We are a small specialist maker of radio-control equipment for model helicopters, sold through hobby dealers.
Our dealers ask for a fast digital servo of standard size, mainly for tail rotors steered by a gyro.

1. Torque at 7.4 V: 0.63 N·m for moments (3.2 kg on a 20 mm arm), and 0.2 N·m held for as long as the flight needs it.
2. Speed at 7.4 V, without load: 60° in 0.04 s.
3. Free play at the output: no more than 0.5° on any servo we ship.
4. Pulses of 1 to 2 ms turn it 60° each way. A solid end to the travel comes no later than 100° each way.
5. It fits the standard bay: an opening of 40.5 × 20.5 mm, and screws on a 48 × 10 mm pattern through the usual rubber grommets, which need 4.5 mm holes. From the mounting face it may reach 30 mm down and 18 mm up, shaft included. The lead leaves at one end, below the frame, where 10 mm is free.
6. It takes standard arms: 25-tooth spline, 5.9 mm across, with an M3 screw.
7. It runs from 6.0 V to the 8.4 V of a fresh pack, through a three-way receiver plug at 2.54 mm pitch with the supply in the middle. The contacts bear 3 A lasting and 5 A peak.
8. Mass: no more than 85 g.
9. It lives with dust, oil mist, wet grass and constant vibration, but not under water.
10. A dealer can change the gears with hand tools and without soldering.
11. Our badge shows when the servo is installed.
12. We expect to sell 1,200 a year. This is a premium product: feel and life come before cost, but it must still be sensible to make in batches.

We have milling, turning, small-gear cutting and a bench for fine assembly. Regular suppliers do casting, moulding, stamping, sheet work, printing, heat treatment, plating, rubber and circuit boards.

## Design

**Speed and torque pull against each other**

60° in 0.04 s is 1,500°/s, or 250 rpm. The peak of 0.63 N·m on a 20 mm arm is 31 N at the very end of the shaft. The opening leaves me a body about 20 mm wide, so after the walls a motor can be 17 mm across.

I choose a bought coreless motor, 17 × 17 mm. An iron-cored one would have a heavier rotor to reverse at every gyro correction. At a ratio of 108.8 the output's 250 rpm take 27,200 rpm at the motor. A winding that just reached this would leave nothing for friction, so I take one that runs at 34,000 rpm on 7.4 V. With 1.28 Ω in the winding and 0.1 Ω in the bridge and lead it could draw 7.4 / 1.38 = 5.4 A, more than the plug bears. The controller stops it at 4.4 A, which gives 9.1 mN·m. If the gears pass 67%, the output gets 9.1 × 108.8 × 0.67 = 0.66 N·m. The torque is therefore thinly covered, and the running speed has a fifth in hand for friction. Below about 103 : 1 the torque is lost, and every step above 108.8 costs speed.

**Four stages in a 20 mm body**

Three stages would save a gear. But with 3.2 : 1 in the last, the other two must share 34, or 5.8 each. Even at module 0.3 a 12-tooth pinion then needs a 70-tooth wheel, 21 mm across the pitch circle, which is wider than the opening. I take four:

- 12 : 48 and 16 : 44 at module 0.3
- 11 : 34 at module 0.4
- 10 : 32 at module 0.5

The modules follow the tooth loads at stall, which are about 5, 14, 37 and 92 N. The pinions are shifted outwards to keep strong roots at so few teeth.

Four meshes in a row, each on its own shaft, would need 9 + 9 + 9 + 10.5 = 37.5 mm between the end shafts, and half a wheel more at the output. That overruns the opening. So the train folds back: the first and third gears share a centre pin, and the second stands over the motor. Motor and output axes are then only 19.5 mm apart. The price is a second wheel shaped as a bell. It hangs over a turret on the deck, and the motor's pinion meets the first wheel through a window in that turret.

The three compound pinions are case-hardened 16MnCr5, because the last one carries 92 N on 3.25 mm of tooth. I estimate about 1,200 MPa on its flanks at stall, still to be proved by a life test. The third wheel is hardened 420 stainless, and the output wheel is 420 with induction-hardened teeth. The lightly loaded first wheel is 303, and the second wheel and motor pinion are brass. All are turned and hobbed, which suits 1,200 a year without special tooling.

**Where the free play comes from**

Each tooth of the last mesh is thinned by 0.01 mm. Two of them make 0.02 mm at 8 mm radius, or 0.14°; all four meshes together give 0.22°. Pins, bores and bearings add the rest. The pins are ground to 2.016 mm, and the second and third gears are lapped to 2.02 mm after hardening and pressing. The first gear is the fastest and adds almost nothing at the output, so it gets a freer 2.05 mm bore and no lapping.

**Holding the output shaft**

The arm's 31 N acts 6.8 mm above the middle of the upper bearing, and the bearings are 8.65 mm apart. With the gear force added at its worst angle, each bearing sees 80 to 84 N. The upper is a 6 × 10 × 3 ball bearing in the top case. The lower is a 5 × 9 × 2.5 one rated at 169 N static, twice its load. It sits in a recess under the output wheel, on a hollow post of the deck, and the position sensor's shaft comes up through that post.

The sensor is a bought potentiometer on the output itself. On a faster gear it would not see the play of the last mesh. A moulded acetal key joins it to the gear, with two crush ribs that take up the play on the shaft's flat.

A steel pin in the output wheel runs in a half-round track in the top case and ends the travel at 90° each way. The controller allows 80°.

**Case, heat and weather**

Moulded plastic would be lighter, but it needs a mould for each case part at this volume, holds heat in, and does not suit gear seats that must lie within 0.02 mm. I mill four parts from 6061-T6 and anodise them: cover, middle case, gear deck and top case. The side walls beside motor and gears are 1.4 mm. Metal meets metal at each joint, so gasket thickness does not move the gears. Outside that contact a 0.5 mm nitrile gasket is squeezed to 0.4 mm. O-rings seal the shaft and the six outside screws, and a moulded grommet closes the lead's notch.

At stall the winding makes 4.4² × 1.28 = 24.8 W, which so small a body cannot shed. The controller therefore limits the current to 4.4 A and cuts it to 1 A after 0.6 s. Holding 0.2 N·m takes at most 0.2 / 108.8 = 1.8 mN·m at the motor, even with no help from friction. That is 0.9 A and 1 W. A silicone pad carries the bridge's heat into the cover.

The board, 31.4 × 16.8 × 0.8 mm, lies flat under the motor, 1.2 mm below the can and 0.7 mm below its tail bearing. The motor's two tags are soldered into it. A slow 5 A fuse, 2.7 mm high, sits on it beside the sensor's socket. The sensor's three wires make a loop long enough to plug in while the board hangs outside. The main lead, about 300 mm long, leaves 4.9 mm above the base.

**Putting it together, and a dealer's repair**

The first gear slides sideways into the turret's window, and its pin drops in. The motor and sensor are then screwed under the deck. The deck goes onto the middle case. Then come the end pin, the second gear, the output gear and the third gear, which overlaps its neighbours and so goes in last. The top case and its two screws follow. The board is plugged in, seated and soldered, and the cover goes on with four long screws. All screws get medium thread locker against vibration.

To change gears, a dealer takes out the six outside screws and lifts off the top case. The shaft slides out of its upper bearing. The third, output and second gears lift out, and the first slides out sideways once its pin is drawn. For the motor's pinion the cover comes off too, and the two motor screws come out. Motor and board then drop out as one, 25.4 − 2.6 = 22.8 mm tall with the pinion, and the sensor's loop lets them hang 25 mm below the case while its plug is pulled. No soldered joint is touched.

**Check against the brief**

- *Peak torque:* to be tested. I work out 0.66 against 0.63 N·m, but the margin rests on the 67%.
- *Lasting torque:* the current is there; the temperature is to be tested.
- *Speed:* missed from rest; by how much is to be tested. Once the motor runs, 60° take 0.04 × 27,200 / 34,000 = 0.032 s without friction. At 5.4 A the winding would give 11.1 mN·m, so a drag of 11.1 / 5 = 2.2 mN·m at the motor uses up the fifth in hand; the true drag is to be tested. Even without the current limit the rotor's run-up adds about 2 × 0.39 J / (3,560 rad/s × 11.1 mN·m) = 0.02 s, so a turn from rest takes about 0.05 s. This stays open: it needs a motor with less rotor inertia for its torque, or the buyer's word that the 0.04 s may be timed on the run, which I have still to ask for. A still faster winding, at the plug's full 5 A, would run 60° in 0.032 × 4.4 / 5 = 0.028 s and save only 0.004 s.
- *Free play:* missed at the limits. I estimate 0.41° at nominal sizes and about 0.5° at mid-tolerance, but 0.78° if every size falls loose. Each servo is therefore measured before it ships, and one over 0.5° gets other gears until it passes. With mid-tolerance already at the limit, that may be half of them. That is too many for a batch, so the tolerances of teeth, bores and seats must be narrowed before release until even the loosest sum stays within 0.5°.
- *Travel:* the solid end is met in place, at 90° each way, but not in strength. The 60° for the normal pulses fits inside it, but is set by the controller's program, which is still to be written and tested. The stop has no buffer, and a hit at full speed would damage it; only the controller keeps it clear. Rubber in the 1 mm of track beyond 80° could not take the rotor's energy, about 0.39 J at 7.4 V, so the first gear needs a clutch that slips just above the stall load, tested with hits at full speed on 8.4 V. That it fits within the first wheel, 1.4 mm thick with 0.3 mm free above it, is still to be shown.
- *Bay:* met. The body is 39.5 × 20 mm in an opening of 40.5 × 20.5 mm, reaching 26.3 of 30 mm down and 16.0 of 18 mm up. The ears have their 4.5 mm holes at 48 × 10 mm. The lead's sleeve stands 5.35 mm out of the end, where 10 mm is free, so the servo goes in tilted, lead first.
- *Arms:* the spline is 5.9 mm across with 25 grooves and an M3 thread. The grooves are milled as plain 90° Vs, so the fit of arms is to be tested.
- *Supply:* the plug is met, with three contacts at 2.54 mm and the supply in the middle. The 1 A of a held load is well inside its 3 A. Unbroken gyro corrections can draw up to 4.4 A without a stall, so the controller must also keep the mean current within 3 A, which its program has still to do. At 6.0 V the winding can still draw 6.0 / 1.38 = 4.3 A, but that the controller works there is to be tested. That the controller also holds its 4.4 A limit at 8.4 V, where the winding could draw 8.4 / 1.38 = 6.1 A from standstill and nearly twice that on a reversal at full speed, is to be tested. Without power the output is free. A short on the board could set the lead alight, so its supply runs through the slow 5 A fuse, which lies above the 4.4 A of a stall. The fuse must be tested with a short on a fresh pack, and under unbroken gyro corrections too, because a fuse blown in flight frees the tail rotor.
- *Mass:* met. I aimed at 72 g, and my tally of pieces comes to about 75 g, against the 85 g allowed.
- *Dust, damp and vibration:* to be tested.
- *Gear change:* met, but dearly for the motor pinion. The output gear and the three compound gears change on their own. The motor pinion is pressed on its shaft and changes only with the motor, which is soldered to the board. The spare is therefore motor, pinion, board and lead, soldered together by us with the grommet already on the lead, which costs the dealer more than a pinion.
- *Badge:* its place is met, with a gilt brass plate of 11.6 × 16 mm on the roof. The badge is engraved in the plate before plating, from artwork that the buyer has still to send; until then the plate is blank.
- *Cost:* not costed; a batch must be priced before release. Lapping and sizing bores by hand is the part I would watch.

The model below doesn't have the clutch or the narrower tolerances yet, and that holds up its release; the motor spare must be ready for the first repairs.

design.py (build123d, millimetres) builds the pieces and their assembly, and ends with product, the parts list, where each made piece names the folder of its shop programs. Its other words: bodies: what moves as one, the first standing still; joins: how the copies of a body hold; joints: a tree, each at 0 in the pose drawn; stops: copies that meet at the end of a range; couples: gears, screws, belts and cables; cables: drawn only; order: each copy with the way it comes from, and how far; show: about six seconds of the product at work; yearly: how many are made in a year; spec: the ratings, loads, sizes and flows of such a product; drives: what moves each axis; tools: tool points with their payload; tolerances: datums, sizes and fits that matter, by piece. Part 1 of 2:

FILE: design.py
"""Standard-size digital servo: aluminium case, coreless motor, four metal spur stages, 108.8 : 1."""
import math

from build123d import *


# Case outline, and its layers as heights over the base
length, width, corner_r = 39.5, 20.0, 1.3
cover_top, middle_top, deck_top = 2.6, 21.1, 23.6  # metal meets metal at these three joints
shoulder_z, plateau_z, plinth_z, height = 34.1, 35.8, 36.4, 38.7
seam = 0.4  # the gap that each gasket fills
gasket_t, land_inset = 0.5, 0.85  # NBR sheet, squeezed by a fifth
gasket_stretch = 0.15  # it is cut this much small at each side, and grips the land that it is stretched over
edge_break, fine_break, lead_in, root_r = 0.2, 0.15, 0.3, 0.2
spigot_play, spigot_h = 0.04, 0.7

# The three shaft lines
output_x = 10.1
centre_x = output_x - 10.5
motor_x = centre_x - 9.0
seat_position = 0.02  # the zone in which each of their seats lies, in deck and top case

# Ears: the 48 x 10 pattern of the standard servo bay, for rubber mounting grommets
ear_span, ear_z, ear_t, ear_r = 54.0, 26.3, 2.4, 1.2
ear_pitch, ear_hole_d, ear_slot_w = (48.0, 10.0), 4.5, 3.4

# Roof of the top case
plateau_w, roof_chamfer = 18.0, 0.4
plinth_x, plinth_crown_r, plinth_r = (-17.7, -3.0), 50.0, 2.0
boss_d, boss_z, boss_chamfer = 13.0, 37.8, 0.55
collar_d, collar_chamfer, shaft_hole_d = 11.0, 0.45, 6.4
plate_x, plate_size, plate_r = -9.85, (11.6, 16.0), 1.5
plate_t, plate_gap, plate_recess = 0.5, 0.1, 0.6

# Screws: thread, core hole, clearance hole
m16, m16_core, m16_clear = 1.6, 1.25, 1.8
m2, m2_core, m2_clear = 2.0, 1.6, 2.2
m3, m3_core = 3.0, 2.5
top_screws = [(4.2, y) for y in (-8.1, 8.1)]
top_screw_l, top_seat_d, top_head_d = 16, 4.2, 3.8
knurl_grooves, knurl_depth = 36, 0.08
case_screws = [(x, y) for x in (-17.2, 17.2) for y in (-7.4, 7.4)]
case_screw_l, case_seat_d, case_seat_z = 25, 4.2, 1.7
m2_thread, m2_drilled = 4.0, 5.5  # depths of the blind M2 holes
motor_screws = [(motor_x, y) for y in (-5.0, 5.0)]
pot_flange_x = 1.0  # off the axis, so that the potentiometer fits one way round only
pot_screws = [(output_x + pot_flange_x, y) for y in (-6.0, 6.0)]
small_screw_l = 4
screw_seal_bore, screw_seal_cord = 1.8, 0.4  # an O-ring is stretched on to each outside screw and stays under its head
screw_seal_room = (3.0, 0.32)  # its recess's diameter and depth

# Rooms inside the case
bay_r, bay_end_x, tip_room = 8.6, 17.9, 0.4
wall_boss_r, cusp_r, blend_r, cusp_blend_r = 2.0, 1.6, 2.2, 0.8
cusps = [(motor_x + 6.1, y) for y in (-8.2, 8.2)]
corner_pockets = [(-16.1, y) for y in (-6.4, 6.4)]
lug_z, ceiling_z, vault_z, vault_boss_d, vault_arc = 31.4, 33.5, 34.8, 6.0, 270
cover_floor, cover_ledge = 1.0, 0.8  # the floor squeezes the thermal pad by a fifth against the bridge
rim_w, land_notch_d = 1.2, 3.2

# Gear stages from the motor on: module, pinion teeth, wheel teeth, pinion shift (the wheel's is its negative)
stages = [(0.3, 12, 48, 0.35), (0.3, 16, 44, 0.2), (0.4, 11, 34, 0.4), (0.5, 10, 32, 0.4)]
pinions = [(module, pinion, shift) for module, pinion, _, shift in stages]
wheels = [(module, wheel, -shift) for module, _, wheel, shift in stages]
ratios = [wheel / pinion for _, pinion, wheel, _ in stages]
backlash = {0.3: 0.012, 0.4: 0.01, 0.5: 0.01}  # off each tooth, by module
press = 0.02  # the pinions' spigots are ground to r5, for the wheels' H6 bores

# Heights of the teeth (from, to), and the seats between pinion and wheel
motor_pinion_z, motor_pinion_bore = (23.0, 25.4), 1.48  # tight on the motor's shaft, which is sold 0.005 to 0.01 under its size
first_wheel_z, first_pinion_z, first_seat_d = (23.95, 25.35), (25.35, 27.45), 3.8
second_wheel_z, second_pinion_z, second_seat_d = (25.65, 27.2), (30.9, 33.2), 3.6
third_wheel_z, third_pinion_z, third_seat_d = (31.3, 33.1), (27.5, 31.3), 4.0
output_wheel_z = (27.75, 31.0)
bell_d, bell_bore, bell_roof_z = 9.4, 7.4, 28.95
thrust = 0.1  # each pinion's spigot stands this far out of its wheel

# Gear pins, their bushes, and the turret over the motor's pinion
# The bores that set the output's backlash are sized last, by hand at the bench: once hardened and pressed together, the second and third gears
# are lapped through to H5; once pressed in, the bushes and the turret cap are opened with a sizing pin until they clear their pin by 0.002
pin_bore, pin_play, pin_end_play = 2.02, 0.004, 0.1
pin_d = pin_bore - pin_play
lap_stock = 0.02  # those two pinions are reamed this much small
unlapped_band = [-lap_stock, 0.004]  # what their bores keep until they are lapped
first_gear_bore = 2.05  # the fastest gear runs freer, and is not lapped
bush_press = 0.025  # in the aluminium
bush_d, bush_l, bush_proud = 4.0, 1.8, 0.2
bush_depth = bush_l - bush_proud
turret_d, turret_z, window_z = 6.6, 28.4, 25.6
cap_l, cap_flange, cap_hole = 3.0, (6.4, 0.4), (1.8, 1.9, 2.3)  # the hole: reamed depth, drill, drilled depth
cap_top = turret_z + cap_flange[1]
centre_pin_z = (deck_top - bush_depth + pin_end_play, ceiling_z + bush_depth - pin_end_play)
end_pin_z = (cap_top - cap_hole[0], centre_pin_z[1])

# Output shaft: the standard 25T servo spline, with the thread for its M3 arm screw
spline_teeth, spline_d, spline_root_d, spline_chamfer, spline_z = 25, 5.9, 5.3, 0.3, (38.5, 42.3)
arm_countersink = 3.3
arm_thread, arm_drilled = 5.0, 6.5

# Bearings (bore, outside, width), shaft seal, sensor key and stop
upper_bearing, upper_bearing_z, upper_relief_d = (6.0, 10.0, 3.0), 34.0, 8.8
lower_bearing, lower_bearing_z, lower_relief_d = (5.0, 9.0, 2.5), 25.6, 7.8  # 169 N static, twice its load at stall
bearing_press, bearing_slide, output_float = 0.012, 0.005, 0.1  # outer rings N7; inner rings g5, so that top case and gear lift off by hand
upper_seat_d, lower_seat_d = upper_bearing[1] - bearing_press, lower_bearing[1] - bearing_press
journal_d, post_seat_d = upper_bearing[0] - bearing_slide, lower_bearing[0] - bearing_slide
upper_seat_top, collar_z = upper_bearing_z + upper_bearing[2], upper_bearing_z - output_float
ring_relief = 0.2  # a shoulder bears on one ring only
shaft_collar, hub_d = (6.7, 0.5), 10.5
post_d, post_top = 5.5, 28.0
seal_cord, seal_room = 0.8, (7.3, 38.15)  # the groove's diameter and its top
shaft_bores = [(upper_seat_d, upper_seat_top), (upper_relief_d, upper_seat_top + ring_relief), seal_room, (shaft_hole_d, height)]
key_d, key_flat_x, key_r, key_z = 5.6, 2.0, 1.2, (28.3, 30.2)  # the D-shaped socket in the output gear, and the acetal key in it
key_press, key_play = 0.08, 0.12  # the key is this tight in its socket, and its hole this wide of the sensor's shaft
key_band = [-0.04, 0.04]  # what its mould holds on both
key_gate_x = -2.4  # a flat on its back keeps the stub of the gate off the socket's wall
key_rib_r, key_rib_bite, key_rib_angle = 0.3, 0.05, 135  # two crush ribs press the shaft's flat on to the key's
stop_r, stop_shank, stop_head, track_w = 5.7, (2.0, 2.0), (2.5, 2.0), 3.0
stop_press, stop_hole = 0.025, (2.1, 1.9, 2.6)  # the hole: reamed depth, drill, drilled depth
travel, working_travel, end_points = 90, 60, 80  # each way: to the stop, for pulses of 1 to 2 ms, and the most that the controller allows

# Motor and potentiometer
motor_d, motor_l, motor_face_z, motor_thread = 17.0, 17.0, 21.6, 3.0  # its end stands 1.2 over the board
motor_wall, motor_caps, winding_d, magnet = 0.9, (3.5, 1.5), (13.2, 14.6), (12.6, 13.0)
motor_pilot, motor_shaft_d, motor_tail = (5.0, 0.8), 1.5, (4.0, 0.5)
motor_tags, tag_size = [(motor_x - 2.0, y) for y in (-5.0, 5.0)], (1.2, 0.3, 2.5)  # both to one side: the board takes one polarity only
pot_z, pot_body, pot_flange, pot_pilot = middle_top - spigot_h, (10.0, 8.6, 5.5), (4.0, 15.2, 1.0), (5.0, 1.0)
pot_shaft_d, pot_hole_d, pot_pin = 3.0, 3.2, (0.8, 2.0)
pot_flat_x, pot_flat_l = 1.0, 2.0  # one flat: the shaft enters its key one way round only
pot_pins = [(output_x + 3.5, y) for y in (-2.2, 0.0, 2.2)]
slip, end_gap = 0.02, 0.2  # radial play of pilots and journals, and the room beyond their ends

# Board and thermal pad
board_t, board_play, board_x = 0.8, 0.2, (-15.5, 15.9)
board_top = cover_top + board_t
board_room_z = board_top + 0.1
tag_hole_d, wire_hole_d = 1.5, 0.9
lead_pads = [(14.1, y) for y in (2.0, 0.0, -2.0)]  # ground, supply, signal
solder_room, solder_room_r = (3.6, 8.4), 1.6  # a relief in the cover's ledge keeps it off their solder joints
pad_size, pad_r, pad_x = (10.0, 14.0, 1.0), 1.0, -2.8
fuse_size, fuse_at = (6.1, 2.7, 2.7), (10.0, -5.2)  # in the supply, beside the sensor's socket

# The sensor's lead: a JST SH socket on the board, its plug, and a loop of wire that lets the board hang outside the case
socket_x, socket_size, socket_floor, sensor_pitch = 10.5, (2.9, 5.0, 4.25), 1.3, 1.0
sensor_plug_size, sensor_plug_rib, sensor_plug_grip, sensor_plug_press = (1.8, 4.0, 5.0), (0.3, 2.0), (2.8, 5.0, 1.0), 0.04
sensor_wire_d, sensor_bend_r, sensor_wire_step = 0.6, 1.9, 0.7
loop_x, loop_y = 1.5, 5.2

# Lead and grommet
wire_d, wire_web, lead_z = 1.3, 0.5, 4.9
sleeve, sleeve_r, sleeve_end_x = (6.0, 2.9), 0.6, 25.1
notch_w, notch_z, notch_squeeze = 5.8, 6.4, (0.15, 0.3)  # the squeeze at each side and from above grips the lead
flange_t, flange_lap = 0.9, 0.6
plug_size, plug_key, plug_pitch, plug_socket = (14.0, 7.8, 2.7), (10.0, 1.0, 0.8), 2.54, (1.0, 6.0)  # fits a receiver's 0.1 inch header
lead_way = [(33.0, -0.3, 4.6), (55.0, 0.5, 5.2), (72.0, 0.0, 1.4)]
plug_x = 80.0  # the lead is about 300 long and is drawn shorter

UP = (Align.CENTER, Align.CENTER, Align.MIN)
DOWN = (Align.CENTER, Align.CENTER, Align.MAX)


def tip_d(gear):
    module, teeth, shift = gear
    return module * (teeth + 2 + 2 * shift)


def polar(radius, degrees):
    return radius * math.cos(math.radians(degrees)), radius * math.sin(math.radians(degrees))


def levels(origin_z):
    """Planes by their height over the base, for a piece whose origin lies at origin_z."""
    return lambda z: Plane.XY.offset(z - origin_z)


def teeth_outline(gear):
    """Involute teeth of 20 degrees with round roots, the first on +X."""
    module, teeth, shift = gear
    alpha, step = math.radians(20), 360 / teeth
    pitch_r = module * teeth / 2
    base_r, tip_r = pitch_r * math.cos(alpha), tip_d(gear) / 2
    bottom_r = tip_r - 2.25 * module
    start_r = max(base_r, bottom_r + 0.4 * module)
    thickness = module * (math.pi / 2 + 2 * shift * math.tan(alpha)) - backlash[module]

    def half(r):
        roll = math.acos(min(base_r / r, 1))
        return math.degrees(thickness / (2 * pitch_r) + math.tan(alpha) - alpha - math.tan(roll) + roll)

    with BuildLine() as tooth:
        for side in (-1, 1):
            ThreePointArc(*[polar(r, side * half(r)) for r in (start_r, (start_r + tip_r) / 2, tip_r)])
        ThreePointArc(*[polar(tip_r, side * half(tip_r)) for side in (-1, 0, 1)])
        ThreePointArc(polar(start_r, half(start_r)), polar(bottom_r, step / 2), polar(start_r, step - half(start_r)))
    with BuildSketch() as outline:
        make_face([edge.rotate(Axis.Z, k * step) for k in range(teeth) for edge in tooth.edges()])
    return outline.sketch


def case_outline(inset=0.0):
    with BuildSketch() as outline:
        RectangleRounded(length - 2 * inset, width - 2 * inset, corner_r - inset)
    return outline.sketch


def gear_bay(inset=0.0):
    with BuildSketch() as bay:
        with Locations(((output_x + motor_x) / 2, 0)):
            SlotCenterToCenter(output_x - motor_x, 2 * (bay_r - inset))
    return bay.sketch


def board_bay(inset=0.0):
    """The gear bay's outline with a flat end wall for the grommet."""
    full = gear_bay(inset)
    with BuildSketch() as bay:
        add(full)
        with Locations((bay_end_x - inset, 0)):
            Rectangle(length, width, align=(Align.MIN, Align.CENTER), mode=Mode.SUBTRACT)
    return bay.sketch


def motor_bay(inset=0.0):
    """The middle case's opening: two cusps cradle the motor, and two bosses take the top screws."""
    full = board_bay(inset)
    with BuildSketch() as bay:
        add(full)
        for radius, places in ((cusp_r, cusps), (wall_boss_r, top_screws)):
            with Locations(*places):
                Circle(radius + inset, mode=Mode.SUBTRACT)
        fillet([v for v in bay.vertices() if cusps[0][0] < v.X < output_x - 1 and abs(v.Y) > bay_r - 0.1], blend_r - inset)
        fillet([v for v in bay.vertices() if motor_x + 1 < v.X < cusps[0][0] and abs(v.Y) > bay_r - 0.1], blend_r - inset)
    return bay.sketch


def middle_opening():
    """The motor bay, with the two corners behind the motor opened out round the case screws."""
    bay = motor_bay()
    with BuildSketch() as opening:
        add(bay)
        with Locations(*corner_pockets):
            Circle(blend_r)
        fillet([v for v in opening.vertices() if v.X < motor_x - 1 and abs(v.Y) > 1], cusp_blend_r)
    return opening.sketch


def ear_outline():
    with BuildSketch() as ears:
        RectangleRounded(ear_span, width, ear_r)
        with GridLocations(*ear_pitch, 2, 2):
            Circle(ear_hole_d / 2, mode=Mode.SUBTRACT)
        with GridLocations(ear_span, ear_pitch[1], 2, 2):
            Rectangle(ear_span - ear_pitch[0], ear_slot_w, mode=Mode.SUBTRACT)
    return ears.sketch


def plinth_outline():
    with BuildSketch() as plinth:
        with Locations((plinth_x[1], 0)):
            Rectangle(length, plateau_w, align=(Align.MAX, Align.CENTER))
        with Locations((plinth_x[0] + plinth_crown_r, 0)):
            Circle(plinth_crown_r, mode=Mode.INTERSECT)
        fillet([v for v in plinth.vertices() if abs(v.Y) > 1], plinth_r)
    return plinth.sketch


def boss_foot():
    with BuildSketch() as foot:
        with Locations((output_x, 0)):
            Circle(plateau_w / 2)
    return foot.sketch


def plateau_outline():
    with BuildSketch() as plateau:
        with Locations((plate_x, 0)):
            Rectangle(output_x - plate_x, plateau_w, align=(Align.MIN, Align.CENTER))
    return plateau.sketch


def plate_outline(gap=0.0):
    with BuildSketch() as plate:
        RectangleRounded(plate_size[0] + 2 * gap, plate_size[1] + 2 * gap, plate_r + gap)
    return plate.sketch


def upper_room():
    """Level with the stop lugs: room for the third wheel and the second pinion, and the stop pin's track."""
    reach = travel - math.degrees((track_w - stop_head[0]) / 2 / stop_r)
    with BuildSketch() as room:
        with Locations(((centre_x + motor_x) / 2, 0)):
            SlotCenterToCenter(centre_x - motor_x, tip_d(wheels[2]) + 2 * tip_room)
        with Locations((output_x, 0)):
            Circle(upper_seat_d / 2)
        with BuildLine(mode=Mode.PRIVATE) as track:
            CenterArc((output_x, 0), stop_r, -reach, 2 * reach)
        SlotArc(track.wire(), track_w)
    return room.sketch


def vault():
    """The pocket under the plinth, round the end pin's boss; a bridge stays between the seats of the two bushes."""
    outer_r, inner_r = tip_d(wheels[2]) / 2 + tip_room, vault_boss_d / 2
    with BuildSketch() as pocket:
        with BuildLine(mode=Mode.PRIVATE) as middle:
            CenterArc((motor_x, 0), (outer_r + inner_r) / 2, 180 - vault_arc / 2, vault_arc)
        SlotArc(middle.wire(), outer_r - inner_r)
    return pocket.sketch


def deck_rims():
    """Two half rings that locate the top case; the first wheel slides in between them."""
    outer, inner = gear_bay(spigot_play), gear_bay(spigot_play + rim_w)
    with BuildSketch() as rims:
        add(outer)
        add(inner, mode=Mode.SUBTRACT)
        with Locations(((output_x + motor_x) / 2, 0)):
            Rectangle(output_x - motor_x, width, mode=Mode.SUBTRACT)
    return rims.sketch


def deck_spigot():
    """The pad that locates the deck in the middle case and carries the potentiometer."""
    fit = motor_bay(spigot_play)
    with BuildSketch() as pad:
        add(fit)
        with Locations((top_screws[0][0], 0)):
            Rectangle(length, width, align=(Align.MAX, Align.CENTER), mode=Mode.SUBTRACT)
    return pad.sketch


def deck_land():
    """The deck's bearing faces inside the gaskets, notched at the two top screws."""
    inner = case_outline(land_inset)
    with BuildSketch() as land:
        add(inner)
        with Locations(*top_screws):
            Circle(land_notch_d / 2, mode=Mode.SUBTRACT)
    return land.sketch


def board_outline(inset=board_play):
    bay = board_bay(inset)
    with BuildSketch() as outline:
        add(bay)
        with Locations((sum(board_x) / 2, 0)):
            Rectangle(board_x[1] - board_x[0] + 2 * (board_play - inset), width, mode=Mode.INTERSECT)
    return outline.sketch


def cover_spigots():
    """Three segments that locate the cover in the middle case, one at the motor's end of the board and two at the cable end, astride the grommet."""
    fit = board_bay(spigot_play)
    with BuildSketch() as ends:
        add(fit)
        with Locations((sum(board_x) / 2, 0)):
            Rectangle(board_x[1] - board_x[0] + 2 * board_play, width, mode=Mode.SUBTRACT)
        with Locations((length / 2, 0)):
            Rectangle(length / 2, notch_w + 2 * (flange_lap + end_gap), mode=Mode.SUBTRACT)
    return ends.sketch


def cover_pocket():
    inner = board_outline(board_play + cover_ledge)
    with BuildSketch() as pocket:
        add(inner)
        fillet([v for v in pocket.vertices() if abs(v.X) > output_x + 1], blend_r)
        with Locations(lead_pads[1]):
            RectangleRounded(*solder_room, solder_room_r)
    return pocket.sketch


def d_outline(d, flat_x, corner=0.0):
    """A circle with a flat toward +X."""
    with BuildSketch() as outline:
        Circle(d / 2)
        with Locations((flat_x, 0)):
            Rectangle(d, d, align=(Align.MIN, Align.CENTER), mode=Mode.SUBTRACT)
        if corner:
            fillet(outline.vertices().group_by(Axis.X)[-1], corner)
    return outline.sketch


def key_outline(tight=0.0):
    return d_outline(key_d + tight, key_flat_x + tight / 2, key_r + tight / 2)


def sensor_plug_outline(gap=0.0):
    """The rib on one side is its key."""
    with BuildSketch() as outline:
        Rectangle(sensor_plug_size[0] + 2 * gap, sensor_plug_size[1] + 2 * gap)
        with Locations((sensor_plug_size[0] / 2, 0)):
            Rectangle(2 * (sensor_plug_rib[0] + gap), sensor_plug_rib[1] + 2 * gap)
    return outline.sketch


def lead_section():
    """Three wires side by side, joined by the web of their insulation."""
    with BuildSketch() as section:
        Rectangle(2 * wire_d, wire_web)
        for y in (-wire_d, 0, wire_d):
            with Locations((y, 0)):
                Circle(wire_d / 2)
    return section.sketch


def edges_at(part, z):
    return part.edges().filter_by_position(Axis.Z, z - 0.001, z + 0.001)


def circles_at(part, z, d):
    return [edge for edge in edges_at(part, z) if edge.is_closed and abs(2 * edge.radius - d) < 0.005]


def mouth_at(part, z):
    """The edges of the one opening in the flat face at height z."""
    return part.faces().filter_by(Plane.XY).filter_by_position(Axis.Z, z - 0.001, z + 0.001)[0].inner_wires()[0].edges()


def chamfered_pad(outline, high, chamfer_size):
    """A spigot from z = 0 up or down, with its lead-in."""
    with BuildPart() as pad:
        extrude(outline, high, dir=(0, 0, 1))
        chamfer(edges_at(pad, high), chamfer_size)
    return pad.part


def root_blend(wall, floor):
    """The blend round the foot of a wall that stands on z = 0, as far as the floor reaches."""
    with BuildPart() as blend:
        Box(2 * length, 2 * width, root_r, align=DOWN)
        extrude(wall, 2 * root_r, dir=(0, 0, 1))
        fillet(mouth_at(blend, 0), root_r)
        extrude(floor, root_r, dir=(0, 0, 1), mode=Mode.INTERSECT)
    return blend.part


def make_top_case():
    at, up = levels(deck_top), lambda z: z - deck_top
    outline, plinth, plateau = case_outline(), plinth_outline(), plateau_outline()
    recess, bay, room, hollow = plate_outline(plate_gap), gear_bay(), upper_room(), vault()
    ears = chamfered_pad(ear_outline(), ear_t, fine_break)
    ear_blend, plateau_blends = root_blend(outline, ear_outline()), [root_blend(wall, plateau) for wall in (plinth, boss_foot())]
    with BuildPart() as case:
        extrude(outline, up(shoulder_z))
        chamfer(edges_at(case, up(shoulder_z)), edge_break)
        with Locations(at(ear_z)):
            add(ears)
            Box(ear_pitch[0] - ear_hole_d - 2 * lead_in, width, ear_t, align=UP)  # the ears' chamfer stops short of the body
        with Locations(at(ear_z + ear_t)):
            add(ear_blend)
        # plinth, stepped boss and the plateau between them
        extrude(at(shoulder_z) * plinth, plinth_z - shoulder_z)
        chamfer(edges_at(case, up(plinth_z)), roof_chamfer)
        for d, low, high, edge in ((plateau_w, shoulder_z, plinth_z, roof_chamfer), (boss_d, plinth_z, boss_z, boss_chamfer), (collar_d, boss_z, height, collar_chamfer)):
            with Locations((output_x, 0, up(low))):
                Cylinder(d / 2, high - low, align=UP)
            chamfer(circles_at(case, up(high), d), edge)
        extrude(at(shoulder_z) * plateau, plateau_z - shoulder_z)
        fillet(circles_at(case, up(plinth_z), boss_d) + circles_at(case, up(boss_z), collar_d), root_r)
        fillet(mouth_at(case, up(shoulder_z)), root_r)
        with Locations(at(plateau_z)):
            add(plateau_blends)
        extrude(at(plinth_z) * Pos(plate_x, 0) * recess, -plate_recess, mode=Mode.SUBTRACT)
        # gear room, stop track, bearing seat, seal groove, bush seats and tapped holes
        extrude(bay, up(lug_z), mode=Mode.SUBTRACT)
        chamfer(mouth_at(case, 0), fine_break)
        extrude(room, up(ceiling_z), mode=Mode.SUBTRACT)
        extrude(hollow, up(vault_z), mode=Mode.SUBTRACT)
        with Locations((output_x, 0)):
            for d, z in shaft_bores:
                Cylinder(d / 2, up(z), align=UP, mode=Mode.SUBTRACT)
        with Locations((centre_x, 0), (motor_x, 0)):
            Cylinder(bush_d / 2, up(ceiling_z + bush_depth), align=UP, mode=Mode.SUBTRACT)
        chamfer(circles_at(case, up(ceiling_z), bush_d), fine_break)
        with Locations(*case_screws):
            Cylinder(m2 / 2, m2_thread, align=UP, mode=Mode.SUBTRACT)
            Cylinder(m2_core / 2, m2_drilled, align=UP, mode=Mode.SUBTRACT)
        with Locations(*[(x, y, up(plinth_z)) for x, y in top_screws]):
            CounterBoreHole(m2_clear / 2, top_seat_d / 2, plinth_z - shoulder_z)
            Hole(screw_seal_room[0] / 2, plinth_z - shoulder_z + screw_seal_room[1])
            Cone(top_seat_d / 2, top_seat_d / 2 + roof_chamfer, roof_chamfer, align=DOWN, mode=Mode.SUBTRACT)
    return case.part


def make_gear_deck():
    """Its edge is the orange band."""
    at, up = levels(middle_top), lambda z: z - middle_top
    band, land = chamfered_pad(case_outline(), up(deck_top) - 2 * seam, fine_break), deck_land()
    rims, spigot = chamfered_pad(deck_rims(), spigot_h, lead_in), chamfered_pad(deck_spigot(), -spigot_h, lead_in)
    with BuildPart() as deck:
        extrude(land, up(deck_top))
        add(spigot)
        with Locations(at(middle_top + seam)):
            add(band)
        with Locations(at(deck_top)):
            add(rims)
        # the turret, with a window through which the first wheel reaches the motor's pinion
        with Locations((motor_x, 0)):
            Cylinder(turret_d / 2, up(turret_z), align=UP)
            Cylinder(bay_r, up(motor_face_z), align=UP, mode=Mode.SUBTRACT)
            Hole(motor_pilot[0] / 2)
        with Locations((centre_x, 0, up(deck_top))):
            Cylinder(tip_d(wheels[0]) / 2 + tip_room, window_z - deck_top, align=UP, mode=Mode.SUBTRACT)
            Cylinder(bush_d / 2, bush_depth, align=DOWN, mode=Mode.SUBTRACT)
        # the post of the lower bearing, with the sensor's seat under it
        with Locations((output_x, 0)):
            Cylinder(post_d / 2, up(lower_bearing_z), align=UP)
            Cylinder(post_seat_d / 2, up(post_top), align=UP)
        with Locations((output_x, 0, -spigot_h)):
            Cylinder(pot_pilot[0] / 2, pot_pilot[1] + end_gap, align=UP, mode=Mode.SUBTRACT)
        for z, d in ((post_top, post_seat_d), (turret_z, motor_pilot[0]), (motor_face_z, motor_pilot[0]), (deck_top, bush_d), (pot_z, pot_pilot[0])):
            chamfer(circles_at(deck, up(z), d), edge_break)
        for d, places in ((pot_hole_d, [(output_x, 0)]), (m2_clear, top_screws + case_screws), (m16_clear, motor_screws), (m16, pot_screws)):
            with Locations(*places):
                Hole(d / 2)
    return deck.part


def make_middle_case():
    outline, opening, rebate = case_outline(), middle_opening(), board_bay()
    with BuildPart() as case:
        extrude(outline, middle_top - cover_top)
        chamfer(edges_at(case, middle_top - cover_top), fine_break)
        # opening, board rebate, grommet notch and holes
        extrude(opening, middle_top - cover_top, mode=Mode.SUBTRACT)
        extrude(rebate, board_room_z - cover_top, mode=Mode.SUBTRACT)
        with Locations((length / 2, 0)):
            Box(length - 2 * board_x[1], notch_w, notch_z - cover_top, align=UP, mode=Mode.SUBTRACT)
        with Locations(*case_screws):
            Hole(m2_clear / 2)
        with Locations(*[(x, y, middle_top - cover_top) for x, y in top_screws]):
            Cylinder(m2 / 2, m2_thread, align=DOWN, mode=Mode.SUBTRACT)
            Cylinder(m2_core / 2, m2_drilled, align=DOWN, mode=Mode.SUBTRACT)
    return case.part


def make_bottom_cover():
    at = levels(0)
    outline, land, spigots, pocket = case_outline(), case_outline(land_inset), chamfered_pad(cover_spigots(), spigot_h, edge_break), cover_pocket()
    with BuildPart() as cover:
        extrude(outline, cover_top - seam)
        chamfer(edges_at(cover, 0), edge_break)
        chamfer(edges_at(cover, cover_top - seam), fine_break)
        # land, spigots, pocket and screw seats
        extrude(land, cover_top)
        with Locations(at(cover_top)):
            add(spigots)
        extrude(at(cover_floor) * pocket, cover_top, mode=Mode.SUBTRACT)
        with Locations(*case_screws):
            Hole(m2_clear / 2)
            Cylinder(case_seat_d / 2, case_seat_z, align=UP, mode=Mode.SUBTRACT)
            Cylinder(screw_seal_room[0] / 2, case_seat_z + screw_seal_room[1], align=UP, mode=Mode.SUBTRACT)
    return cover.part


def make_nameplate():
    outline = plate_outline()
    with BuildPart() as plate:
        extrude(outline, plate_t)
    return plate.part


def make_gasket():
    outer, inner = case_outline(gasket_stretch), case_outline(gasket_stretch + land_inset)
    with BuildPart() as gasket:
        extrude(outer, gasket_t)
        extrude(inner, gasket_t, mode=Mode.SUBTRACT)
    return gasket.part


def make_thermal_pad():
    with BuildPart() as pad:
        with BuildSketch():
            RectangleRounded(*pad_size[:2], pad_r)
        extrude(amount=pad_size[2])
    return pad.part


def make_grommet():
    """Along X from the case's outer face, about the lead's middle."""
    wall, foot, way = length / 2 - bay_end_x, cover_top - lead_z, lead_section()
    with BuildPart() as grommet:
        with BuildSketch(Plane.YZ):
            RectangleRounded(*sleeve, sleeve_r)
        extrude(amount=sleeve_end_x - length / 2)
        fillet(grommet.faces().sort_by(Axis.X)[-1].edges(), 2 * edge_break)
        # the neck fills the notch, and a flange lies on each side of the wall
        with Locations((-wall / 2, 0, foot)):
            Box(wall, notch_w + 2 * notch_squeeze[0], notch_z + notch_squeeze[1] - cover_top, align=UP)
        with Locations((-wall - flange_t / 2, 0, foot), (flange_t / 2, 0, foot)):
            Box(flange_t, notch_w + 2 * flange_lap, notch_z + flange_lap - cover_top, align=UP)
        extrude(Plane.YZ * way, length, both=True, mode=Mode.SUBTRACT)
    return grommet.part


def make_output_gear():
    """Wheel, shaft and spline in one, from the hub's face up."""
    at, up = levels(lower_bearing_z), lambda z: z - lower_bearing_z
    wheel, socket, groove = teeth_outline(wheels[3]), key_outline(), (spline_d - spline_root_d) / 2 + slip
    with BuildPart() as spline:
        Cylinder(spline_d / 2, spline_z[1] - spline_z[0], align=UP)
        chamfer(edges_at(spline, spline_z[1] - spline_z[0]), spline_chamfer)
        with BuildSketch():
            with PolarLocations(spline_root_d / 2, spline_teeth):
                Polygon((0, 0), (groove, -groove), (groove, groove), align=None)
        extrude(amount=spline_z[1] - spline_z[0], mode=Mode.SUBTRACT)
    with BuildPart() as gear:
        Cylinder(hub_d / 2, up(output_wheel_z[0]), align=UP)
        extrude(at(output_wheel_z[0]) * wheel, output_wheel_z[1] - output_wheel_z[0])
        Cylinder(journal_d / 2, up(spline_z[0]), align=UP)
        with Locations(at(collar_z)):
            Cylinder(shaft_collar[0] / 2, shaft_collar[1], align=DOWN)
        Cylinder(lower_seat_d / 2, lower_bearing[2], align=UP, mode=Mode.SUBTRACT)
        Cylinder(lower_relief_d / 2, lower_bearing[2] + ring_relief, align=UP, mode=Mode.SUBTRACT)
        chamfer(circles_at(gear, 0, lower_seat_d), edge_break)
        extrude(socket, up(key_z[1]), mode=Mode.SUBTRACT)
        chamfer(mouth_at(gear, lower_bearing[2] + ring_relief), fine_break)
        with Locations((stop_r, 0, up(output_wheel_z[1]))):
            Cylinder(stop_shank[0] / 2, stop_hole[0], align=DOWN, mode=Mode.SUBTRACT)
            Cylinder(stop_hole[1] / 2, stop_hole[2], align=DOWN, mode=Mode.SUBTRACT)
        with Locations(at(spline_z[0])):
            add(spline.part)
        with Locations(at(spline_z[1])):
            Cylinder(m3 / 2, arm_thread, align=DOWN, mode=Mode.SUBTRACT)
            Cylinder(m3_core / 2, arm_drilled, align=DOWN, mode=Mode.SUBTRACT)
        chamfer(circles_at(gear, up(spline_z[1]), m3), (arm_countersink - m3) / 2)
    return gear.part


def make_sensor_key():
    """Pressed into the output gear, it turns the potentiometer without play; it has lead-ins on both faces."""
    outline, hole, high = key_outline(key_press), d_outline(pot_shaft_d + key_play, pot_flat_x), key_z[1] - key_z[0]
    with BuildPart() as rib:
        Cylinder(key_rib_r, high - 2 * edge_break)
        chamfer(rib.edges().filter_by(GeomType.CIRCLE), fine_break)
    with BuildPart() as key:
        extrude(outline, high)
        extrude(hole, high, mode=Mode.SUBTRACT)
        with Locations((key_gate_x, 0)):
            Box(key_d, key_d, high, align=(Align.MAX, Align.CENTER, Align.MIN), mode=Mode.SUBTRACT)
        chamfer(edges_at(key, 0) + edges_at(key, high), fine_break)
        with Locations(*[(*polar(pot_shaft_d / 2 - key_rib_bite + key_rib_r, side * key_rib_angle), high / 2) for side in (-1, 1)]):
            add(rib.part)
    return key.part


def plain_wheel(gear, heights, bore):
    outline = teeth_outline(gear)
    with BuildPart() as wheel:
        extrude(outline, heights[1] - heights[0])
        Hole(bore / 2)
    return wheel.part


def spigot_pinion(gear, heights, seat_d, seat_l, bore):
    """Teeth from the origin up, then the spigot that is pressed into the wheel."""
    outline, face = teeth_outline(gear), heights[1] - heights[0]
    with BuildPart() as pinion:
        Cylinder((seat_d + press) / 2, face + seat_l + thrust, align=UP)
        chamfer(edges_at(pinion, face + seat_l + thrust), fine_break)
        extrude(outline, face)
        Hole(bore / 2)
    return pinion.part


def make_motor_pinion():
    return plain_wheel(pinions[0], motor_pinion_z, motor_pinion_bore)


def make_first_wheel():
    return plain_wheel(wheels[0], first_wheel_z, first_seat_d)


def make_first_pinion():
    return spigot_pinion(pinions[1], first_pinion_z, first_seat_d, first_wheel_z[1] - first_wheel_z[0], first_gear_bore)


def make_second_wheel():
    """A bell that stands over the deck's turret."""
    outline, low = teeth_outline(wheels[1]), second_wheel_z[0]
    with BuildPart() as wheel:
        Cylinder(bell_d / 2, second_pinion_z[0] - low, align=UP)
        chamfer(edges_at(wheel, second_pinion_z[0] - low), lead_in)
        extrude(outline, second_wheel_z[1] - low)
        Cylinder(bell_bore / 2, bell_roof_z - low, align=UP, mode=Mode.SUBTRACT)
        Hole(second_seat_d / 2)
    return wheel.part


def make_second_pinion():
    return spigot_pinion(pinions[2], second_pinion_z, second_seat_d, second_pinion_z[0] - bell_roof_z, pin_bore)


def make_third_wheel():
    return plain_wheel(wheels[2], third_wheel_z, third_seat_d)


def make_third_pinion():
    return spigot_pinion(pinions[3], third_pinion_z, third_seat_d, third_wheel_z[1] - third_wheel_z[0], pin_bore)


def gear_pin(heights):
    with BuildPart() as pin:
        Cylinder(pin_d / 2, heights[1] - heights[0], align=UP)
        chamfer(pin.edges().filter_by(GeomType.CIRCLE), edge_break)
    return pin.part


def make_centre_pin():
    return gear_pin(centre_pin_z)


def make_end_pin():
    return gear_pin(end_pin_z)


def make_pin_bush():
    """Its chamfered end, at the top, goes into the seat."""
    with BuildPart() as bush:
        Cylinder((bush_d + bush_press) / 2, bush_l, align=UP)
        chamfer(edges_at(bush, bush_l), edge_break)
        Hole(pin_bore / 2)
    return bush.part


def make_turret_cap():
    """The flanged blind bush that closes the turret and carries the end pin."""
    with BuildPart() as cap:
        Cylinder((motor_pilot[0] + bush_press) / 2, cap_l, align=UP)
        chamfer(edges_at(cap, 0), edge_break)
        with Locations((0, 0, cap_l)):
            Cylinder(cap_flange[0] / 2, cap_flange[1], align=DOWN)
            Cylinder(pin_bore / 2, cap_hole[0], align=DOWN, mode=Mode.SUBTRACT)
            Cylinder(cap_hole[1] / 2, cap_hole[2], align=DOWN, mode=Mode.SUBTRACT)
    return cap.part


def make_stop_pin():
    """The shank is pressed into the output wheel as far as the head, which runs in the stop track."""
    with BuildPart() as pin:
        Cylinder(stop_head[0] / 2, stop_head[1], align=UP)
        Cylinder((stop_shank[0] + stop_press) / 2, stop_shank[1], align=DOWN)
        chamfer(edges_at(pin, -stop_shank[1]), edge_break)
    return pin.part


def make_board():
    outline = board_outline()
    with BuildPart() as board:
        extrude(outline, board_t)
        for d, places in ((tag_hole_d, motor_tags), (wire_hole_d, lead_pads)):
            with Locations(*places):
                Hole(d / 2)
    return board.part


def make_motor():
    """Can and fixed magnet, from the front face down, with pilot, tail bearing and two solder tags."""
    with BuildPart() as motor:
        Cylinder(motor_d / 2, motor_l, align=DOWN)
        chamfer(motor.edges().filter_by(GeomType.CIRCLE), lead_in)
        with Locations((0, 0, -motor_caps[0])):
            Cylinder(motor_d / 2 - motor_wall, motor_l - sum(motor_caps), align=DOWN, mode=Mode.SUBTRACT)
        Cylinder(magnet[0] / 2, magnet[1], align=DOWN)
        Cylinder((motor_pilot[0] - slip) / 2, motor_pilot[1], align=UP)
        with Locations((0, 0, -motor_l)):
            Cylinder(motor_tail[0] / 2, motor_tail[1], align=DOWN)
        with Locations(*[(x - motor_x, y, -motor_l) for x, y in motor_tags]):
            Box(*tag_size, align=DOWN)
        with PolarLocations(motor_screws[1][1], 6, 90):
            Cylinder(m16 / 2, motor_thread, align=DOWN, mode=Mode.SUBTRACT)
        with Locations((0, 0, motor_pilot[1])):
            Cylinder(motor_shaft_d / 2 + slip, motor_pilot[1] + motor_l, align=DOWN, mode=Mode.SUBTRACT)
    return motor.part


def make_motor_rotor():
    """The ironless winding, a cup on its commutator disc, and the shaft."""
    floor = motor_caps[1] + 2 * end_gap - motor_l
    with BuildPart() as rotor:
        with Locations((0, 0, floor)):
            Cylinder(winding_d[1] / 2, -floor - motor_caps[0] - 2 * end_gap, align=UP)
        with Locations((0, 0, -magnet[1] - 2 * end_gap)):
            Cylinder(winding_d[0] / 2, motor_l, align=UP, mode=Mode.SUBTRACT)
        with Locations((0, 0, slip - motor_l)):
            Cylinder(motor_shaft_d / 2, motor_pinion_z[1] - motor_face_z + motor_l - slip, align=UP)
    return rotor.part


def make_potentiometer():
    """The housing, from its mounting face down, with pilot, flange and three pins."""
    with BuildPart() as pot:
        with BuildSketch():
            RectangleRounded(*pot_body[:2], 1.0)
        extrude(amount=-pot_body[2])
        with BuildSketch(), Locations((pot_flange_x, 0)):
            SlotOverall(pot_flange[1], pot_flange[0], rotation=90)
        extrude(amount=-pot_flange[2])
        Cylinder(pot_pilot[0] / 2 - slip, pot_pilot[1], align=UP)
        with Locations(*[(x - output_x, y, -pot_body[2]) for x, y in pot_pins]):
            Cylinder(pot_pin[0] / 2, pot_pin[1], align=DOWN)
        with Locations(*[(pot_flange_x, y) for _, y in pot_screws]):
            Hole(m16_clear / 2)
        with Locations((0, 0, pot_pilot[1])):
            Cylinder(pot_shaft_d / 2 + slip, pot_body[2], align=DOWN, mode=Mode.SUBTRACT)
    return pot.part


def make_pot_shaft():
    """The key turns it by its one flat."""
    low, top = pot_pilot[1] - pot_body[2] + slip, key_z[1] - end_gap - pot_z
    with BuildPart() as shaft:
        with Locations((0, 0, low)):
            Cylinder(pot_shaft_d / 2, top - low, align=UP)
        with Locations((pot_flat_x + pot_shaft_d / 2, 0, top)):
            Box(pot_shaft_d, pot_shaft_d, pot_flat_l, align=DOWN, mode=Mode.SUBTRACT)
        chamfer(edges_at(shaft, top), edge_break)
    return shaft.part


def make_fuse():
    """Its end caps are drawn as one with the body"""
    with BuildPart() as fuse:
        Box(*fuse_size, align=UP)
    return fuse.part


def make_sensor_socket():
    """Its contacts and solder tabs are left out"""
    mouth = sensor_plug_outline(-sensor_plug_press / 2)
    with BuildPart() as socket:
        Box(*socket_size, align=UP)
        extrude(Plane.XY.offset(socket_floor) * mouth, socket_size[2], mode=Mode.SUBTRACT)
    return socket.part


def make_sensor_plug():
    outline = sensor_plug_outline()
    with BuildPart() as plug:
        extrude(outline, sensor_plug_size[2])
        chamfer(edges_at(plug, 0), fine_break)
        with Locations((0, 0, sensor_plug_size[2])):
            Box(*sensor_plug_grip, align=DOWN)
    return plug.part


def bearing_ring(bearing, outer):
    """Balls, cage and shields are drawn as one with the outer ring, and stand back from its faces"""
    bore, outside, wide = bearing
    race = (outside - bore) / 8 + 0.1
    with BuildPart() as ring:
        if outer:
            Cylinder(outside / 2, wide, align=UP)
            with Locations((0, 0, 0), (0, 0, wide - end_gap)):
                Cylinder(outside / 2 - race, end_gap, align=UP, mode=Mode.SUBTRACT)
            Hole(bore / 2 + race + slip)
        else:
            Cylinder(bore / 2 + race, wide, align=UP)
            Hole(bore / 2)
    return ring.part


def make_shaft_seal():
    with BuildPart() as seal:
        Torus((upper_bearing[0] + seal_room[0]) / 4, seal_cord / 2)
    return seal.part


def make_screw_seal():
    with BuildPart() as seal:
        Torus((screw_seal_bore + screw_seal_cord) / 2, screw_seal_cord / 2)
    return seal.part


def socket_screw(d, long, head_d, key):
    with BuildPart() as screw:
        Cylinder(head_d / 2, d, align=UP)
        fillet(edges_at(screw, d), d / 8)
        Cylinder(d / 2, long, align=DOWN)
        chamfer(edges_at(screw, -long), 0.12 * d)
        with BuildSketch(Plane.XY.offset(d)):
            RegularPolygon(key / 2, 6, major_radius=False)
        extrude(amount=-0.55 * d, mode=Mode.SUBTRACT)
    return screw.part


def make_top_screw():
    plain = socket_screw(m2, top_screw_l, top_head_d, 1.5)
    with BuildPart() as screw:
        add(plain)
        with BuildSketch(), PolarLocations(top_head_d / 2, knurl_grooves):
            RegularPolygon(knurl_depth, 4)
        extrude(amount=0.8 * m2, mode=Mode.SUBTRACT)
    return screw.part


def make_small_screw():
    return socket_screw(m16, small_screw_l, 3.0, 1.5)


def make_case_screw():
    head_d, head_h, cross = 2 * m2, 0.8 * m2, (m2, m2 / 4)
    with BuildPart() as screw:
        Cylinder(head_d / 2, head_h, align=UP)
        fillet(edges_at(screw, head_h), head_h / 2)
        Cylinder(m2 / 2, case_screw_l, align=DOWN)
        chamfer(edges_at(screw, -case_screw_l), 0.12 * m2)
        with BuildSketch(Plane.XY.offset(head_h)):
            Rectangle(*cross)
            Rectangle(*cross, rotation=90)
        extrude(amount=-0.6 * head_h, mode=Mode.SUBTRACT)
    return screw.part


def make_plug():
    """Along X from the wires' end, lying on the floor."""
    long, wide, high = plug_size
    with BuildPart() as plug:
        Box(long, wide, high, align=(Align.MIN, Align.CENTER, Align.MIN))
        with Locations((long, -wide / 2, high)):
            Box(*plug_key, align=(Align.MAX, Align.MAX, Align.MAX))
        with BuildSketch(Plane.YZ.offset(long)):
            with Locations((0, high / 2)), GridLocations(plug_pitch, 0, 3, 1):
                Rectangle(plug_socket[0], plug_socket[0])
        extrude(amount=-plug_socket[1], mode=Mode.SUBTRACT)
    return plug.part


def place(x, z, y=0.0, turn=0.0, flip=False):
    return Location((x, y, z)) * Rot(0, 0, turn) * Rot(180 * flip, 0, 0)

half_tooth = [180 / teeth for _, teeth, _ in pinions]
gasket_z = [z - (seam + gasket_t) / 2 for z in (cover_top, middle_top + seam, deck_top)]
seal_z = (upper_seat_top + ring_relief + seal_room[1]) / 2
screw_seals = [(x, y, shoulder_z - screw_seal_room[1] / 2) for x, y in top_screws] + [(x, y, case_seat_z + screw_seal_room[1] / 2) for x, y in case_screws]

if __name__ == "__main__":
    gasket, bush, screw_seal = make_gasket(), make_pin_bush(), make_screw_seal()
    top_screw, case_screw, small_screw = make_top_screw(), make_case_screw(), make_small_screw()
    assembly = Compound(children=[
        place(0, cover_top) * make_middle_case(),  # Middle case-1
        place(0, middle_top) * make_gear_deck(),  # Gear deck-1
        place(0, deck_top) * make_top_case(),  # Top case-1
        place(0, 0) * make_bottom_cover(),  # Bottom cover-1
        place(plate_x, plinth_z - plate_recess) * make_nameplate(),  # Nameplate-1
        *[place(0, z) * gasket for z in gasket_z],  # Case gasket
        place(length / 2, lead_z) * make_grommet(),  # Grommet-1
        place(pad_x, cover_floor) * make_thermal_pad(),  # Thermal pad-1
        place(0, cover_top) * make_board(),  # Board-1
        place(motor_x, motor_face_z) * make_motor(),  # Motor-1
        place(motor_x, motor_face_z) * make_motor_rotor(),  # Motor rotor-1
        place(motor_x, motor_pinion_z[0], turn=half_tooth[0]) * make_motor_pinion(),  # Motor pinion-1
        place(centre_x, first_wheel_z[0]) * make_first_wheel(),  # First wheel-1
        place(centre_x, first_pinion_z[1], turn=half_tooth[1], flip=True) * make_first_pinion(),  # First pinion-1
        place(motor_x, second_wheel_z[0]) * make_second_wheel(),  # Second wheel-1
        place(motor_x, second_pinion_z[1], turn=half_tooth[2], flip=True) * make_second_pinion(),  # Second pinion-1
        place(centre_x, third_wheel_z[0]) * make_third_wheel(),  # Third wheel-1
        place(centre_x, third_pinion_z[0], turn=half_tooth[3]) * make_third_pinion(),  # Third pinion-1
        place(output_x, lower_bearing_z) * make_output_gear(),  # Output gear-1
        place(output_x, key_z[0]) * make_sensor_key(),  # Sensor key-1
        place(output_x + stop_r, output_wheel_z[1]) * make_stop_pin(),  # Stop pin-1
        place(centre_x, centre_pin_z[0]) * make_centre_pin(),  # Centre pin-1
        place(motor_x, end_pin_z[0]) * make_end_pin(),  # End pin-1
        place(motor_x, cap_top - cap_l) * make_turret_cap(),  # Turret cap-1
        place(centre_x, deck_top + bush_proud, flip=True) * bush,  # Pin bush-1
        *[place(x, ceiling_z - bush_proud) * bush for x in (centre_x, motor_x)],  # Pin bush
        place(output_x, lower_bearing_z) * bearing_ring(lower_bearing, False),  # Lower bearing inner-1
        place(output_x, lower_bearing_z) * bearing_ring(lower_bearing, True),  # Lower bearing outer-1
        place(output_x, upper_bearing_z) * bearing_ring(upper_bearing, False),  # Upper bearing inner-1
        place(output_x, upper_bearing_z) * bearing_ring(upper_bearing, True),  # Upper bearing outer-1
        place(output_x, seal_z) * make_shaft_seal(),  # Shaft seal-1
        place(output_x, pot_z) * make_potentiometer(),  # Potentiometer-1
        place(output_x, pot_z) * make_pot_shaft(),  # Potentiometer shaft-1
        place(fuse_at[0], board_top, fuse_at[1]) * make_fuse(),  # Fuse-1
        place(socket_x, board_top) * make_sensor_socket(),  # Sensor socket-1
        place(socket_x, board_top + socket_floor) * make_sensor_plug(),  # Sensor plug-1
        *[place(x, deck_top, y) * small_screw for x, y in motor_screws],  # Motor screw
        *[place(x, pot_z - pot_flange[2], y, flip=True) * small_screw for x, y in pot_screws],  # Sensor screw
        *[place(x, shoulder_z, y) * top_screw for x, y in top_screws],  # Top screw
        *[place(x, case_seat_z, y, flip=True) * case_screw for x, y in case_screws],  # Case screw
        *[place(x, z, y) * screw_seal for x, y, z in screw_seals],  # Screw seal
        place(plug_x, 0) * make_plug(),  # Plug-1
    ])


def made(folder, material, finish, **more):
    return {"folder": folder, "material": material, "finish": finish, **more}


def tapped(d, pitch, places, z0, z1):
    return [{"male": False, "d": d, "pitch": pitch, "from": [x, y, z0], "to": [x, y, z1]} for x, y in places]


def held(*features, **more):
    """The bands of a piece's round faces, each given as (x of its axis, z, diameter, band)."""
    return {"features": [{"at": [x, 0, z], "d": d, "size": band, **more} for x, z, d, band in features]}


def hinge(name, x, z, **more):
    return {"name": name, "type": "hinge", "on": "case", "moves": name, "at": [x, 0, z], "axis": [0, 0, 1], **more}


def lead_wire(k, colour):
    """From its pad on the board, through the grommet, to the plug."""
    side = 1 - k
    return {"d": wire_d, "finish": colour, "through": [
        ["case", [*lead_pads[k], board_top], [1, 0, 1]],
        ["case", [bay_end_x - flange_t, side * wire_d, lead_z], [1, 0, 0]],
        ["case", [sleeve_end_x, side * wire_d, lead_z], [1, 0, 0]],
        *[["case", [x, y + side * wire_d, z], [1, 0, 0]] for x, y, z in lead_way],
        ["case", [plug_x, side * plug_pitch, plug_size[2] / 2], [1, 0, 0]]]}


def pot_wire(k, colour):
    """From its pin, once round the room under the potentiometer, and down into the plug; the three lie one over the other."""
    (x, y), r, plug_y = pot_pins[k], sensor_bend_r, (k - 1) * sensor_pitch
    pin_z, plug_z = pot_z - pot_body[2] - pot_pin[1], board_top + socket_floor + sensor_plug_size[2]
    low, high, side_y = pin_z - r - (2 - k) * sensor_wire_step, plug_z + r + k * sensor_wire_step, pot_pins[2][1] + r
    way = [([x, y, pin_z], [0, 0, -1]), ([x, y + r, low], [0, 1, 0]), ([x - r, side_y + r, low], [-1, 0, 0]),
           ([loop_x + r, loop_y, high], [-1, 0, 0]), ([loop_x, loop_y - r, high], [0, -1, 0]), ([loop_x, r - loop_y, high], [0, -1, 0]),
           ([loop_x + r, -loop_y, high], [1, 0, 0]), ([socket_x - r, -loop_y, high], [1, 0, 0]), ([socket_x, r - loop_y, high], [0, 1, 0]),
           ([socket_x, plug_y - r, high], [0, 1, 0]), ([socket_x, plug_y, plug_z], [0, 0, -1])]
    return {"d": sensor_wire_d, "finish": colour, "through": [["case", *point] for point in way]}


def sealed_screw(screw, seal, side, long):
    """A screw with its O-ring, which goes on from the tip."""
    return {"group": screw.lower(), "steps": [{"put": [screw]}, {"put": [seal], "from": side, "travel": long + 2}]}


alloy, silver = "aluminium 6061-T6", "#cfcfc6 anodised aluminium"
motor_name = "coreless DC motor 17 x 17, 7.4 V, 34000 rpm, 12.0 mNm and 5.8 A at stall"
pot_name = "servo potentiometer 5 kOhm linear, conductive plastic, 220 degrees"
lower_name, upper_name = "ball bearing MR95 5 x 9 x 2.5", "ball bearing MR106ZZ 6 x 10 x 3"
above, below = [0, 0, 1], [0, 0, -1]

product = {
    "name": "Digital metal-gear servo, standard size",
    "yearly": 1200,
    "pieces": {
        "Top case": made("top_case", alloy, silver),
        "Gear deck": made("gear_deck", alloy, "#f29418 anodised aluminium"),
        "Middle case": made("middle_case", alloy, silver),
        "Bottom cover": made("bottom_cover", alloy, silver),
        "Nameplate": made("nameplate", "brass C260", "#ecd0ae gold plate"),
        "Case gasket": made("case_gasket", "rubber NBR", "black rubber"),
        "Grommet": made("grommet", "rubber NBR", "black rubber"),
        "Thermal pad": made("thermal_pad", "silicone", "grey silicone"),
        "Board": made("board", "FR4", "green"),
        "Motor pinion": made("motor_pinion", "brass C360", "brass"),
        "First wheel": made("first_wheel", "stainless steel 303", "stainless steel"),
        "First pinion": made("first_pinion", "case-hardening steel 16MnCr5", "blackened steel"),
        "Second wheel": made("second_wheel", "brass C360", "brass"),
        "Second pinion": made("second_pinion", "case-hardening steel 16MnCr5", "blackened steel"),
        "Third wheel": made("third_wheel", "stainless steel 420", "stainless steel"),
        "Third pinion": made("third_pinion", "case-hardening steel 16MnCr5", "blackened steel"),
        "Output gear": made("output_gear", "stainless steel 420", "stainless steel"),
        "Sensor key": made("sensor_key", "acetal (POM)", "white plastic"),
        "Centre pin": made("centre_pin", "stainless steel 420", "stainless steel"),
        "End pin": made("end_pin", "stainless steel 420", "stainless steel"),
        "Pin bush": made("pin_bush", "phosphor bronze", "bronze"),
        "Turret cap": made("turret_cap", "phosphor bronze", "bronze"),
        "Stop pin": made("stop_pin", "alloy steel 42CrMo4", "blackened steel"),
        "Motor": {"bought": motor_name, "material": "steel", "finish": "nickel", "grams": 16, "threads": tapped(1.6, 0.35, [(0, y) for _, y in motor_screws], 0, -motor_thread)},
        "Motor rotor": {"bought": motor_name, "material": "steel", "finish": "steel", "grams": 2},
        "Potentiometer": {"bought": pot_name, "material": "PBT-GF30", "finish": "black plastic", "grams": 1.0},
        "Potentiometer shaft": {"bought": pot_name, "material": "brass", "finish": "brass", "grams": 0.7},
        "Fuse": {"bought": "slow surface-mount fuse, size 2410, 5 A", "material": "FR4", "finish": "white plastic", "grams": 0.1},
        "Sensor socket": {"bought": "connector socket JST BM03B-SRSS-TB, 3 contacts at 1 mm", "material": "PA6", "finish": "#e8e0c8 plastic", "grams": 0.07},
        "Sensor plug": {"bought": "keyed connector plug JST SHR-03V-S-B, 3 contacts at 1 mm", "material": "PBT-GF30", "finish": "white plastic", "grams": 0.05},
        "Lower bearing inner": {"bought": lower_name, "material": "steel", "finish": "steel", "grams": 0.18},
        "Lower bearing outer": {"bought": lower_name, "material": "steel", "finish": "steel", "grams": 0.36},
        "Upper bearing inner": {"bought": upper_name, "material": "steel", "finish": "steel", "grams": 0.25},
        "Upper bearing outer": {"bought": upper_name, "material": "steel", "finish": "steel", "grams": 0.45},
        "Shaft seal": {"bought": "ORING 5.8x0.8", "material": "rubber NBR"},
        "Screw seal": {"bought": "ORING 1.8x0.4", "material": "rubber NBR"},
        "Motor screw": {"bought": "ISO4762 M1.6x4"},
        "Sensor screw": {"bought": "ISO4762 M1.6x4"},
        "Top screw": {"bought": "ISO4762 M2x16", "finish": "blackened steel"},
        "Case screw": {"bought": "long servo case screw M2 x 25, pan head, cross recess", "material": "steel", "finish": "blackened steel",
                       "threads": [{"male": True, "d": m2, "pitch": 0.4, "from": [0, 0, 0], "to": [0, 0, -case_screw_l]}]},
        "Plug": {"bought": "keyed servo plug, 3 gold contacts at 2.54 mm, 3 A lasting and 5 A peak", "material": "PA6", "finish": "black plastic", "grams": 0.6},
    },
    "bodies": {
        "case": ["Middle case-1"],
        "output": ["Output gear-1", "Sensor key-1", "Stop pin-1", "Lower bearing outer-1", "Upper bearing inner-1", "Potentiometer shaft-1"],
        "third gear": ["Third wheel-1", "Third pinion-1"],
        "second gear": ["Second wheel-1", "Second pinion-1"],
        "first gear": ["First wheel-1", "First pinion-1"],
        "rotor": ["Motor rotor-1", "Motor pinion-1"],
    },
    # All ten screws are set with medium thread locker, and meshes, pins and the open lower bearing get a PTFE gear grease (friction 0.1); neither is a listed join
    "joins": [
        ["First pinion-1", "First wheel-1", "press"], ["Second pinion-1", "Second wheel-1", "press"], ["Third pinion-1", "Third wheel-1", "press"],
        ["Motor pinion-1", "Motor rotor-1", "press"], ["Stop pin-1", "Output gear-1", "press"],
        ["Sensor key-1", "Output gear-1", "press"], ["Potentiometer shaft-1", "Sensor key-1", "press"],
        ["Pin bush-1", "Gear deck-1", "press"], ["Turret cap-1", "Gear deck-1", "press"], ["Pin bush-2", "Top case-1", "press"], ["Pin bush-3", "Top case-1", "press"],
        ["Lower bearing outer-1", "Output gear-1", "press"], ["Upper bearing outer-1", "Top case-1", "press"],
        ["Nameplate-1", "Top case-1", "glue"], ["Thermal pad-1", "Bottom cover-1", "glue"], ["Board-1", "Motor-1", "solder"],
        ["Fuse-1", "Board-1", "solder"], ["Sensor socket-1", "Board-1", "solder"], ["Sensor plug-1", "Sensor socket-1", "press"],
    ],
    # These bands keep the press fits tight at both limits, and the gears close on their pins and free in their meshes
    "tolerances": {
        "Motor pinion": held((0, lead_in, motor_pinion_bore, "H6")),
        "First wheel": held((0, lead_in, first_seat_d, "H6")),
        "Second wheel": held((0, bell_roof_z - second_wheel_z[0] + lead_in, second_seat_d, "H6")),
        "Third wheel": held((0, lead_in, third_seat_d, "H6")),
        "First pinion": held((0, first_pinion_z[1] - first_pinion_z[0] + lead_in, first_seat_d + press, "h5")),
        "Second pinion": held((0, second_pinion_z[1] - second_pinion_z[0] + lead_in, second_seat_d + press, "h5"), (0, lead_in, pin_bore, unlapped_band)),
        "Third pinion": held((0, third_pinion_z[1] - third_pinion_z[0] + lead_in, third_seat_d + press, "h5"), (0, lead_in, pin_bore, unlapped_band)),
        "Centre pin": held((0, bush_l, pin_d, "h5")),
        "End pin": held((0, bush_l, pin_d, "h5")),
        "Pin bush": held((0, bush_l / 2, bush_d + bush_press, "js7"), (0, bush_l / 2, pin_bore, "H6")),
        "Turret cap": held((0, cap_l / 2, motor_pilot[0] + bush_press, "js7"), (0, cap_l - lead_in, pin_bore, "H6")),
        "Gear deck": held((centre_x, deck_top - middle_top - bush_depth / 2, bush_d, "JS8"), (motor_x, turret_z - middle_top - cap_l / 2, motor_pilot[0], "JS8"),
                          (output_x, post_top - middle_top - lower_bearing[2] / 2, post_seat_d, "h7"), position=seat_position),
        "Top case": held(*[(x, ceiling_z - deck_top + bush_depth / 2, bush_d, "JS8") for x in (centre_x, motor_x)],
                         (output_x, upper_seat_top - deck_top - upper_bearing[2] / 2, upper_seat_d, "H7"), position=seat_position),
        "Sensor key": held(*[(0, lead_in, d, key_band) for d in (key_d + key_press, pot_shaft_d + key_play)]),
    },
    "joints": [
        hinge("output", output_x, upper_bearing_z, range=[-travel, travel]),  # from stop to stop
        hinge("third gear", centre_x, third_wheel_z[0]),
        hinge("second gear", motor_x, second_pinion_z[0]),
        hinge("first gear", centre_x, first_pinion_z[0]),
        hinge("rotor", motor_x, motor_face_z),
    ],
    "stops": [{"joint": "output", "at": end, "between": ["Stop pin-1", "Top case-1"]} for end in (-travel, travel)],
    "couples": [
        {"follows": "third gear", "drive": "output", "ratio": -ratios[3], "between": ["Third pinion-1", "Output gear-1"]},
        {"follows": "second gear", "drive": "third gear", "ratio": -ratios[2], "between": ["Second pinion-1", "Third wheel-1"]},
        {"follows": "first gear", "drive": "second gear", "ratio": -ratios[1], "between": ["First pinion-1", "Second wheel-1"]},
        {"follows": "rotor", "drive": "first gear", "ratio": -ratios[0], "between": ["Motor pinion-1", "First wheel-1"]},
    ],
    # 7.4 V on the 1.28 Ohm winding and 0.1 Ohm of bridge, shunt and lead could drive 5.4 A; U1 stops it at 4.4 A and 9.1 mNm; x 108.8 x 67 % = 0.66 Nm at stall, down to 6.0 V.
    # 34000 rpm / 108.8 = 60 degrees in 0.032 s without friction; the speed stated is that of 0.04 s.
    # The motor's figures are chosen to give these ratings, and the lasting torque, at 1 A, is an estimate
    "drives": [{"joint": "output", "by": ["Motor-1", "Motor rotor-1"], "rated": 0.2, "peak": 0.63, "speed": 1500, "brake": False}],
    "tools": [{"on": "Output gear-1", "at": [output_x, 0, spline_z[1]], "payload_kg": 3.2}],  # the arm is the user's and is left out
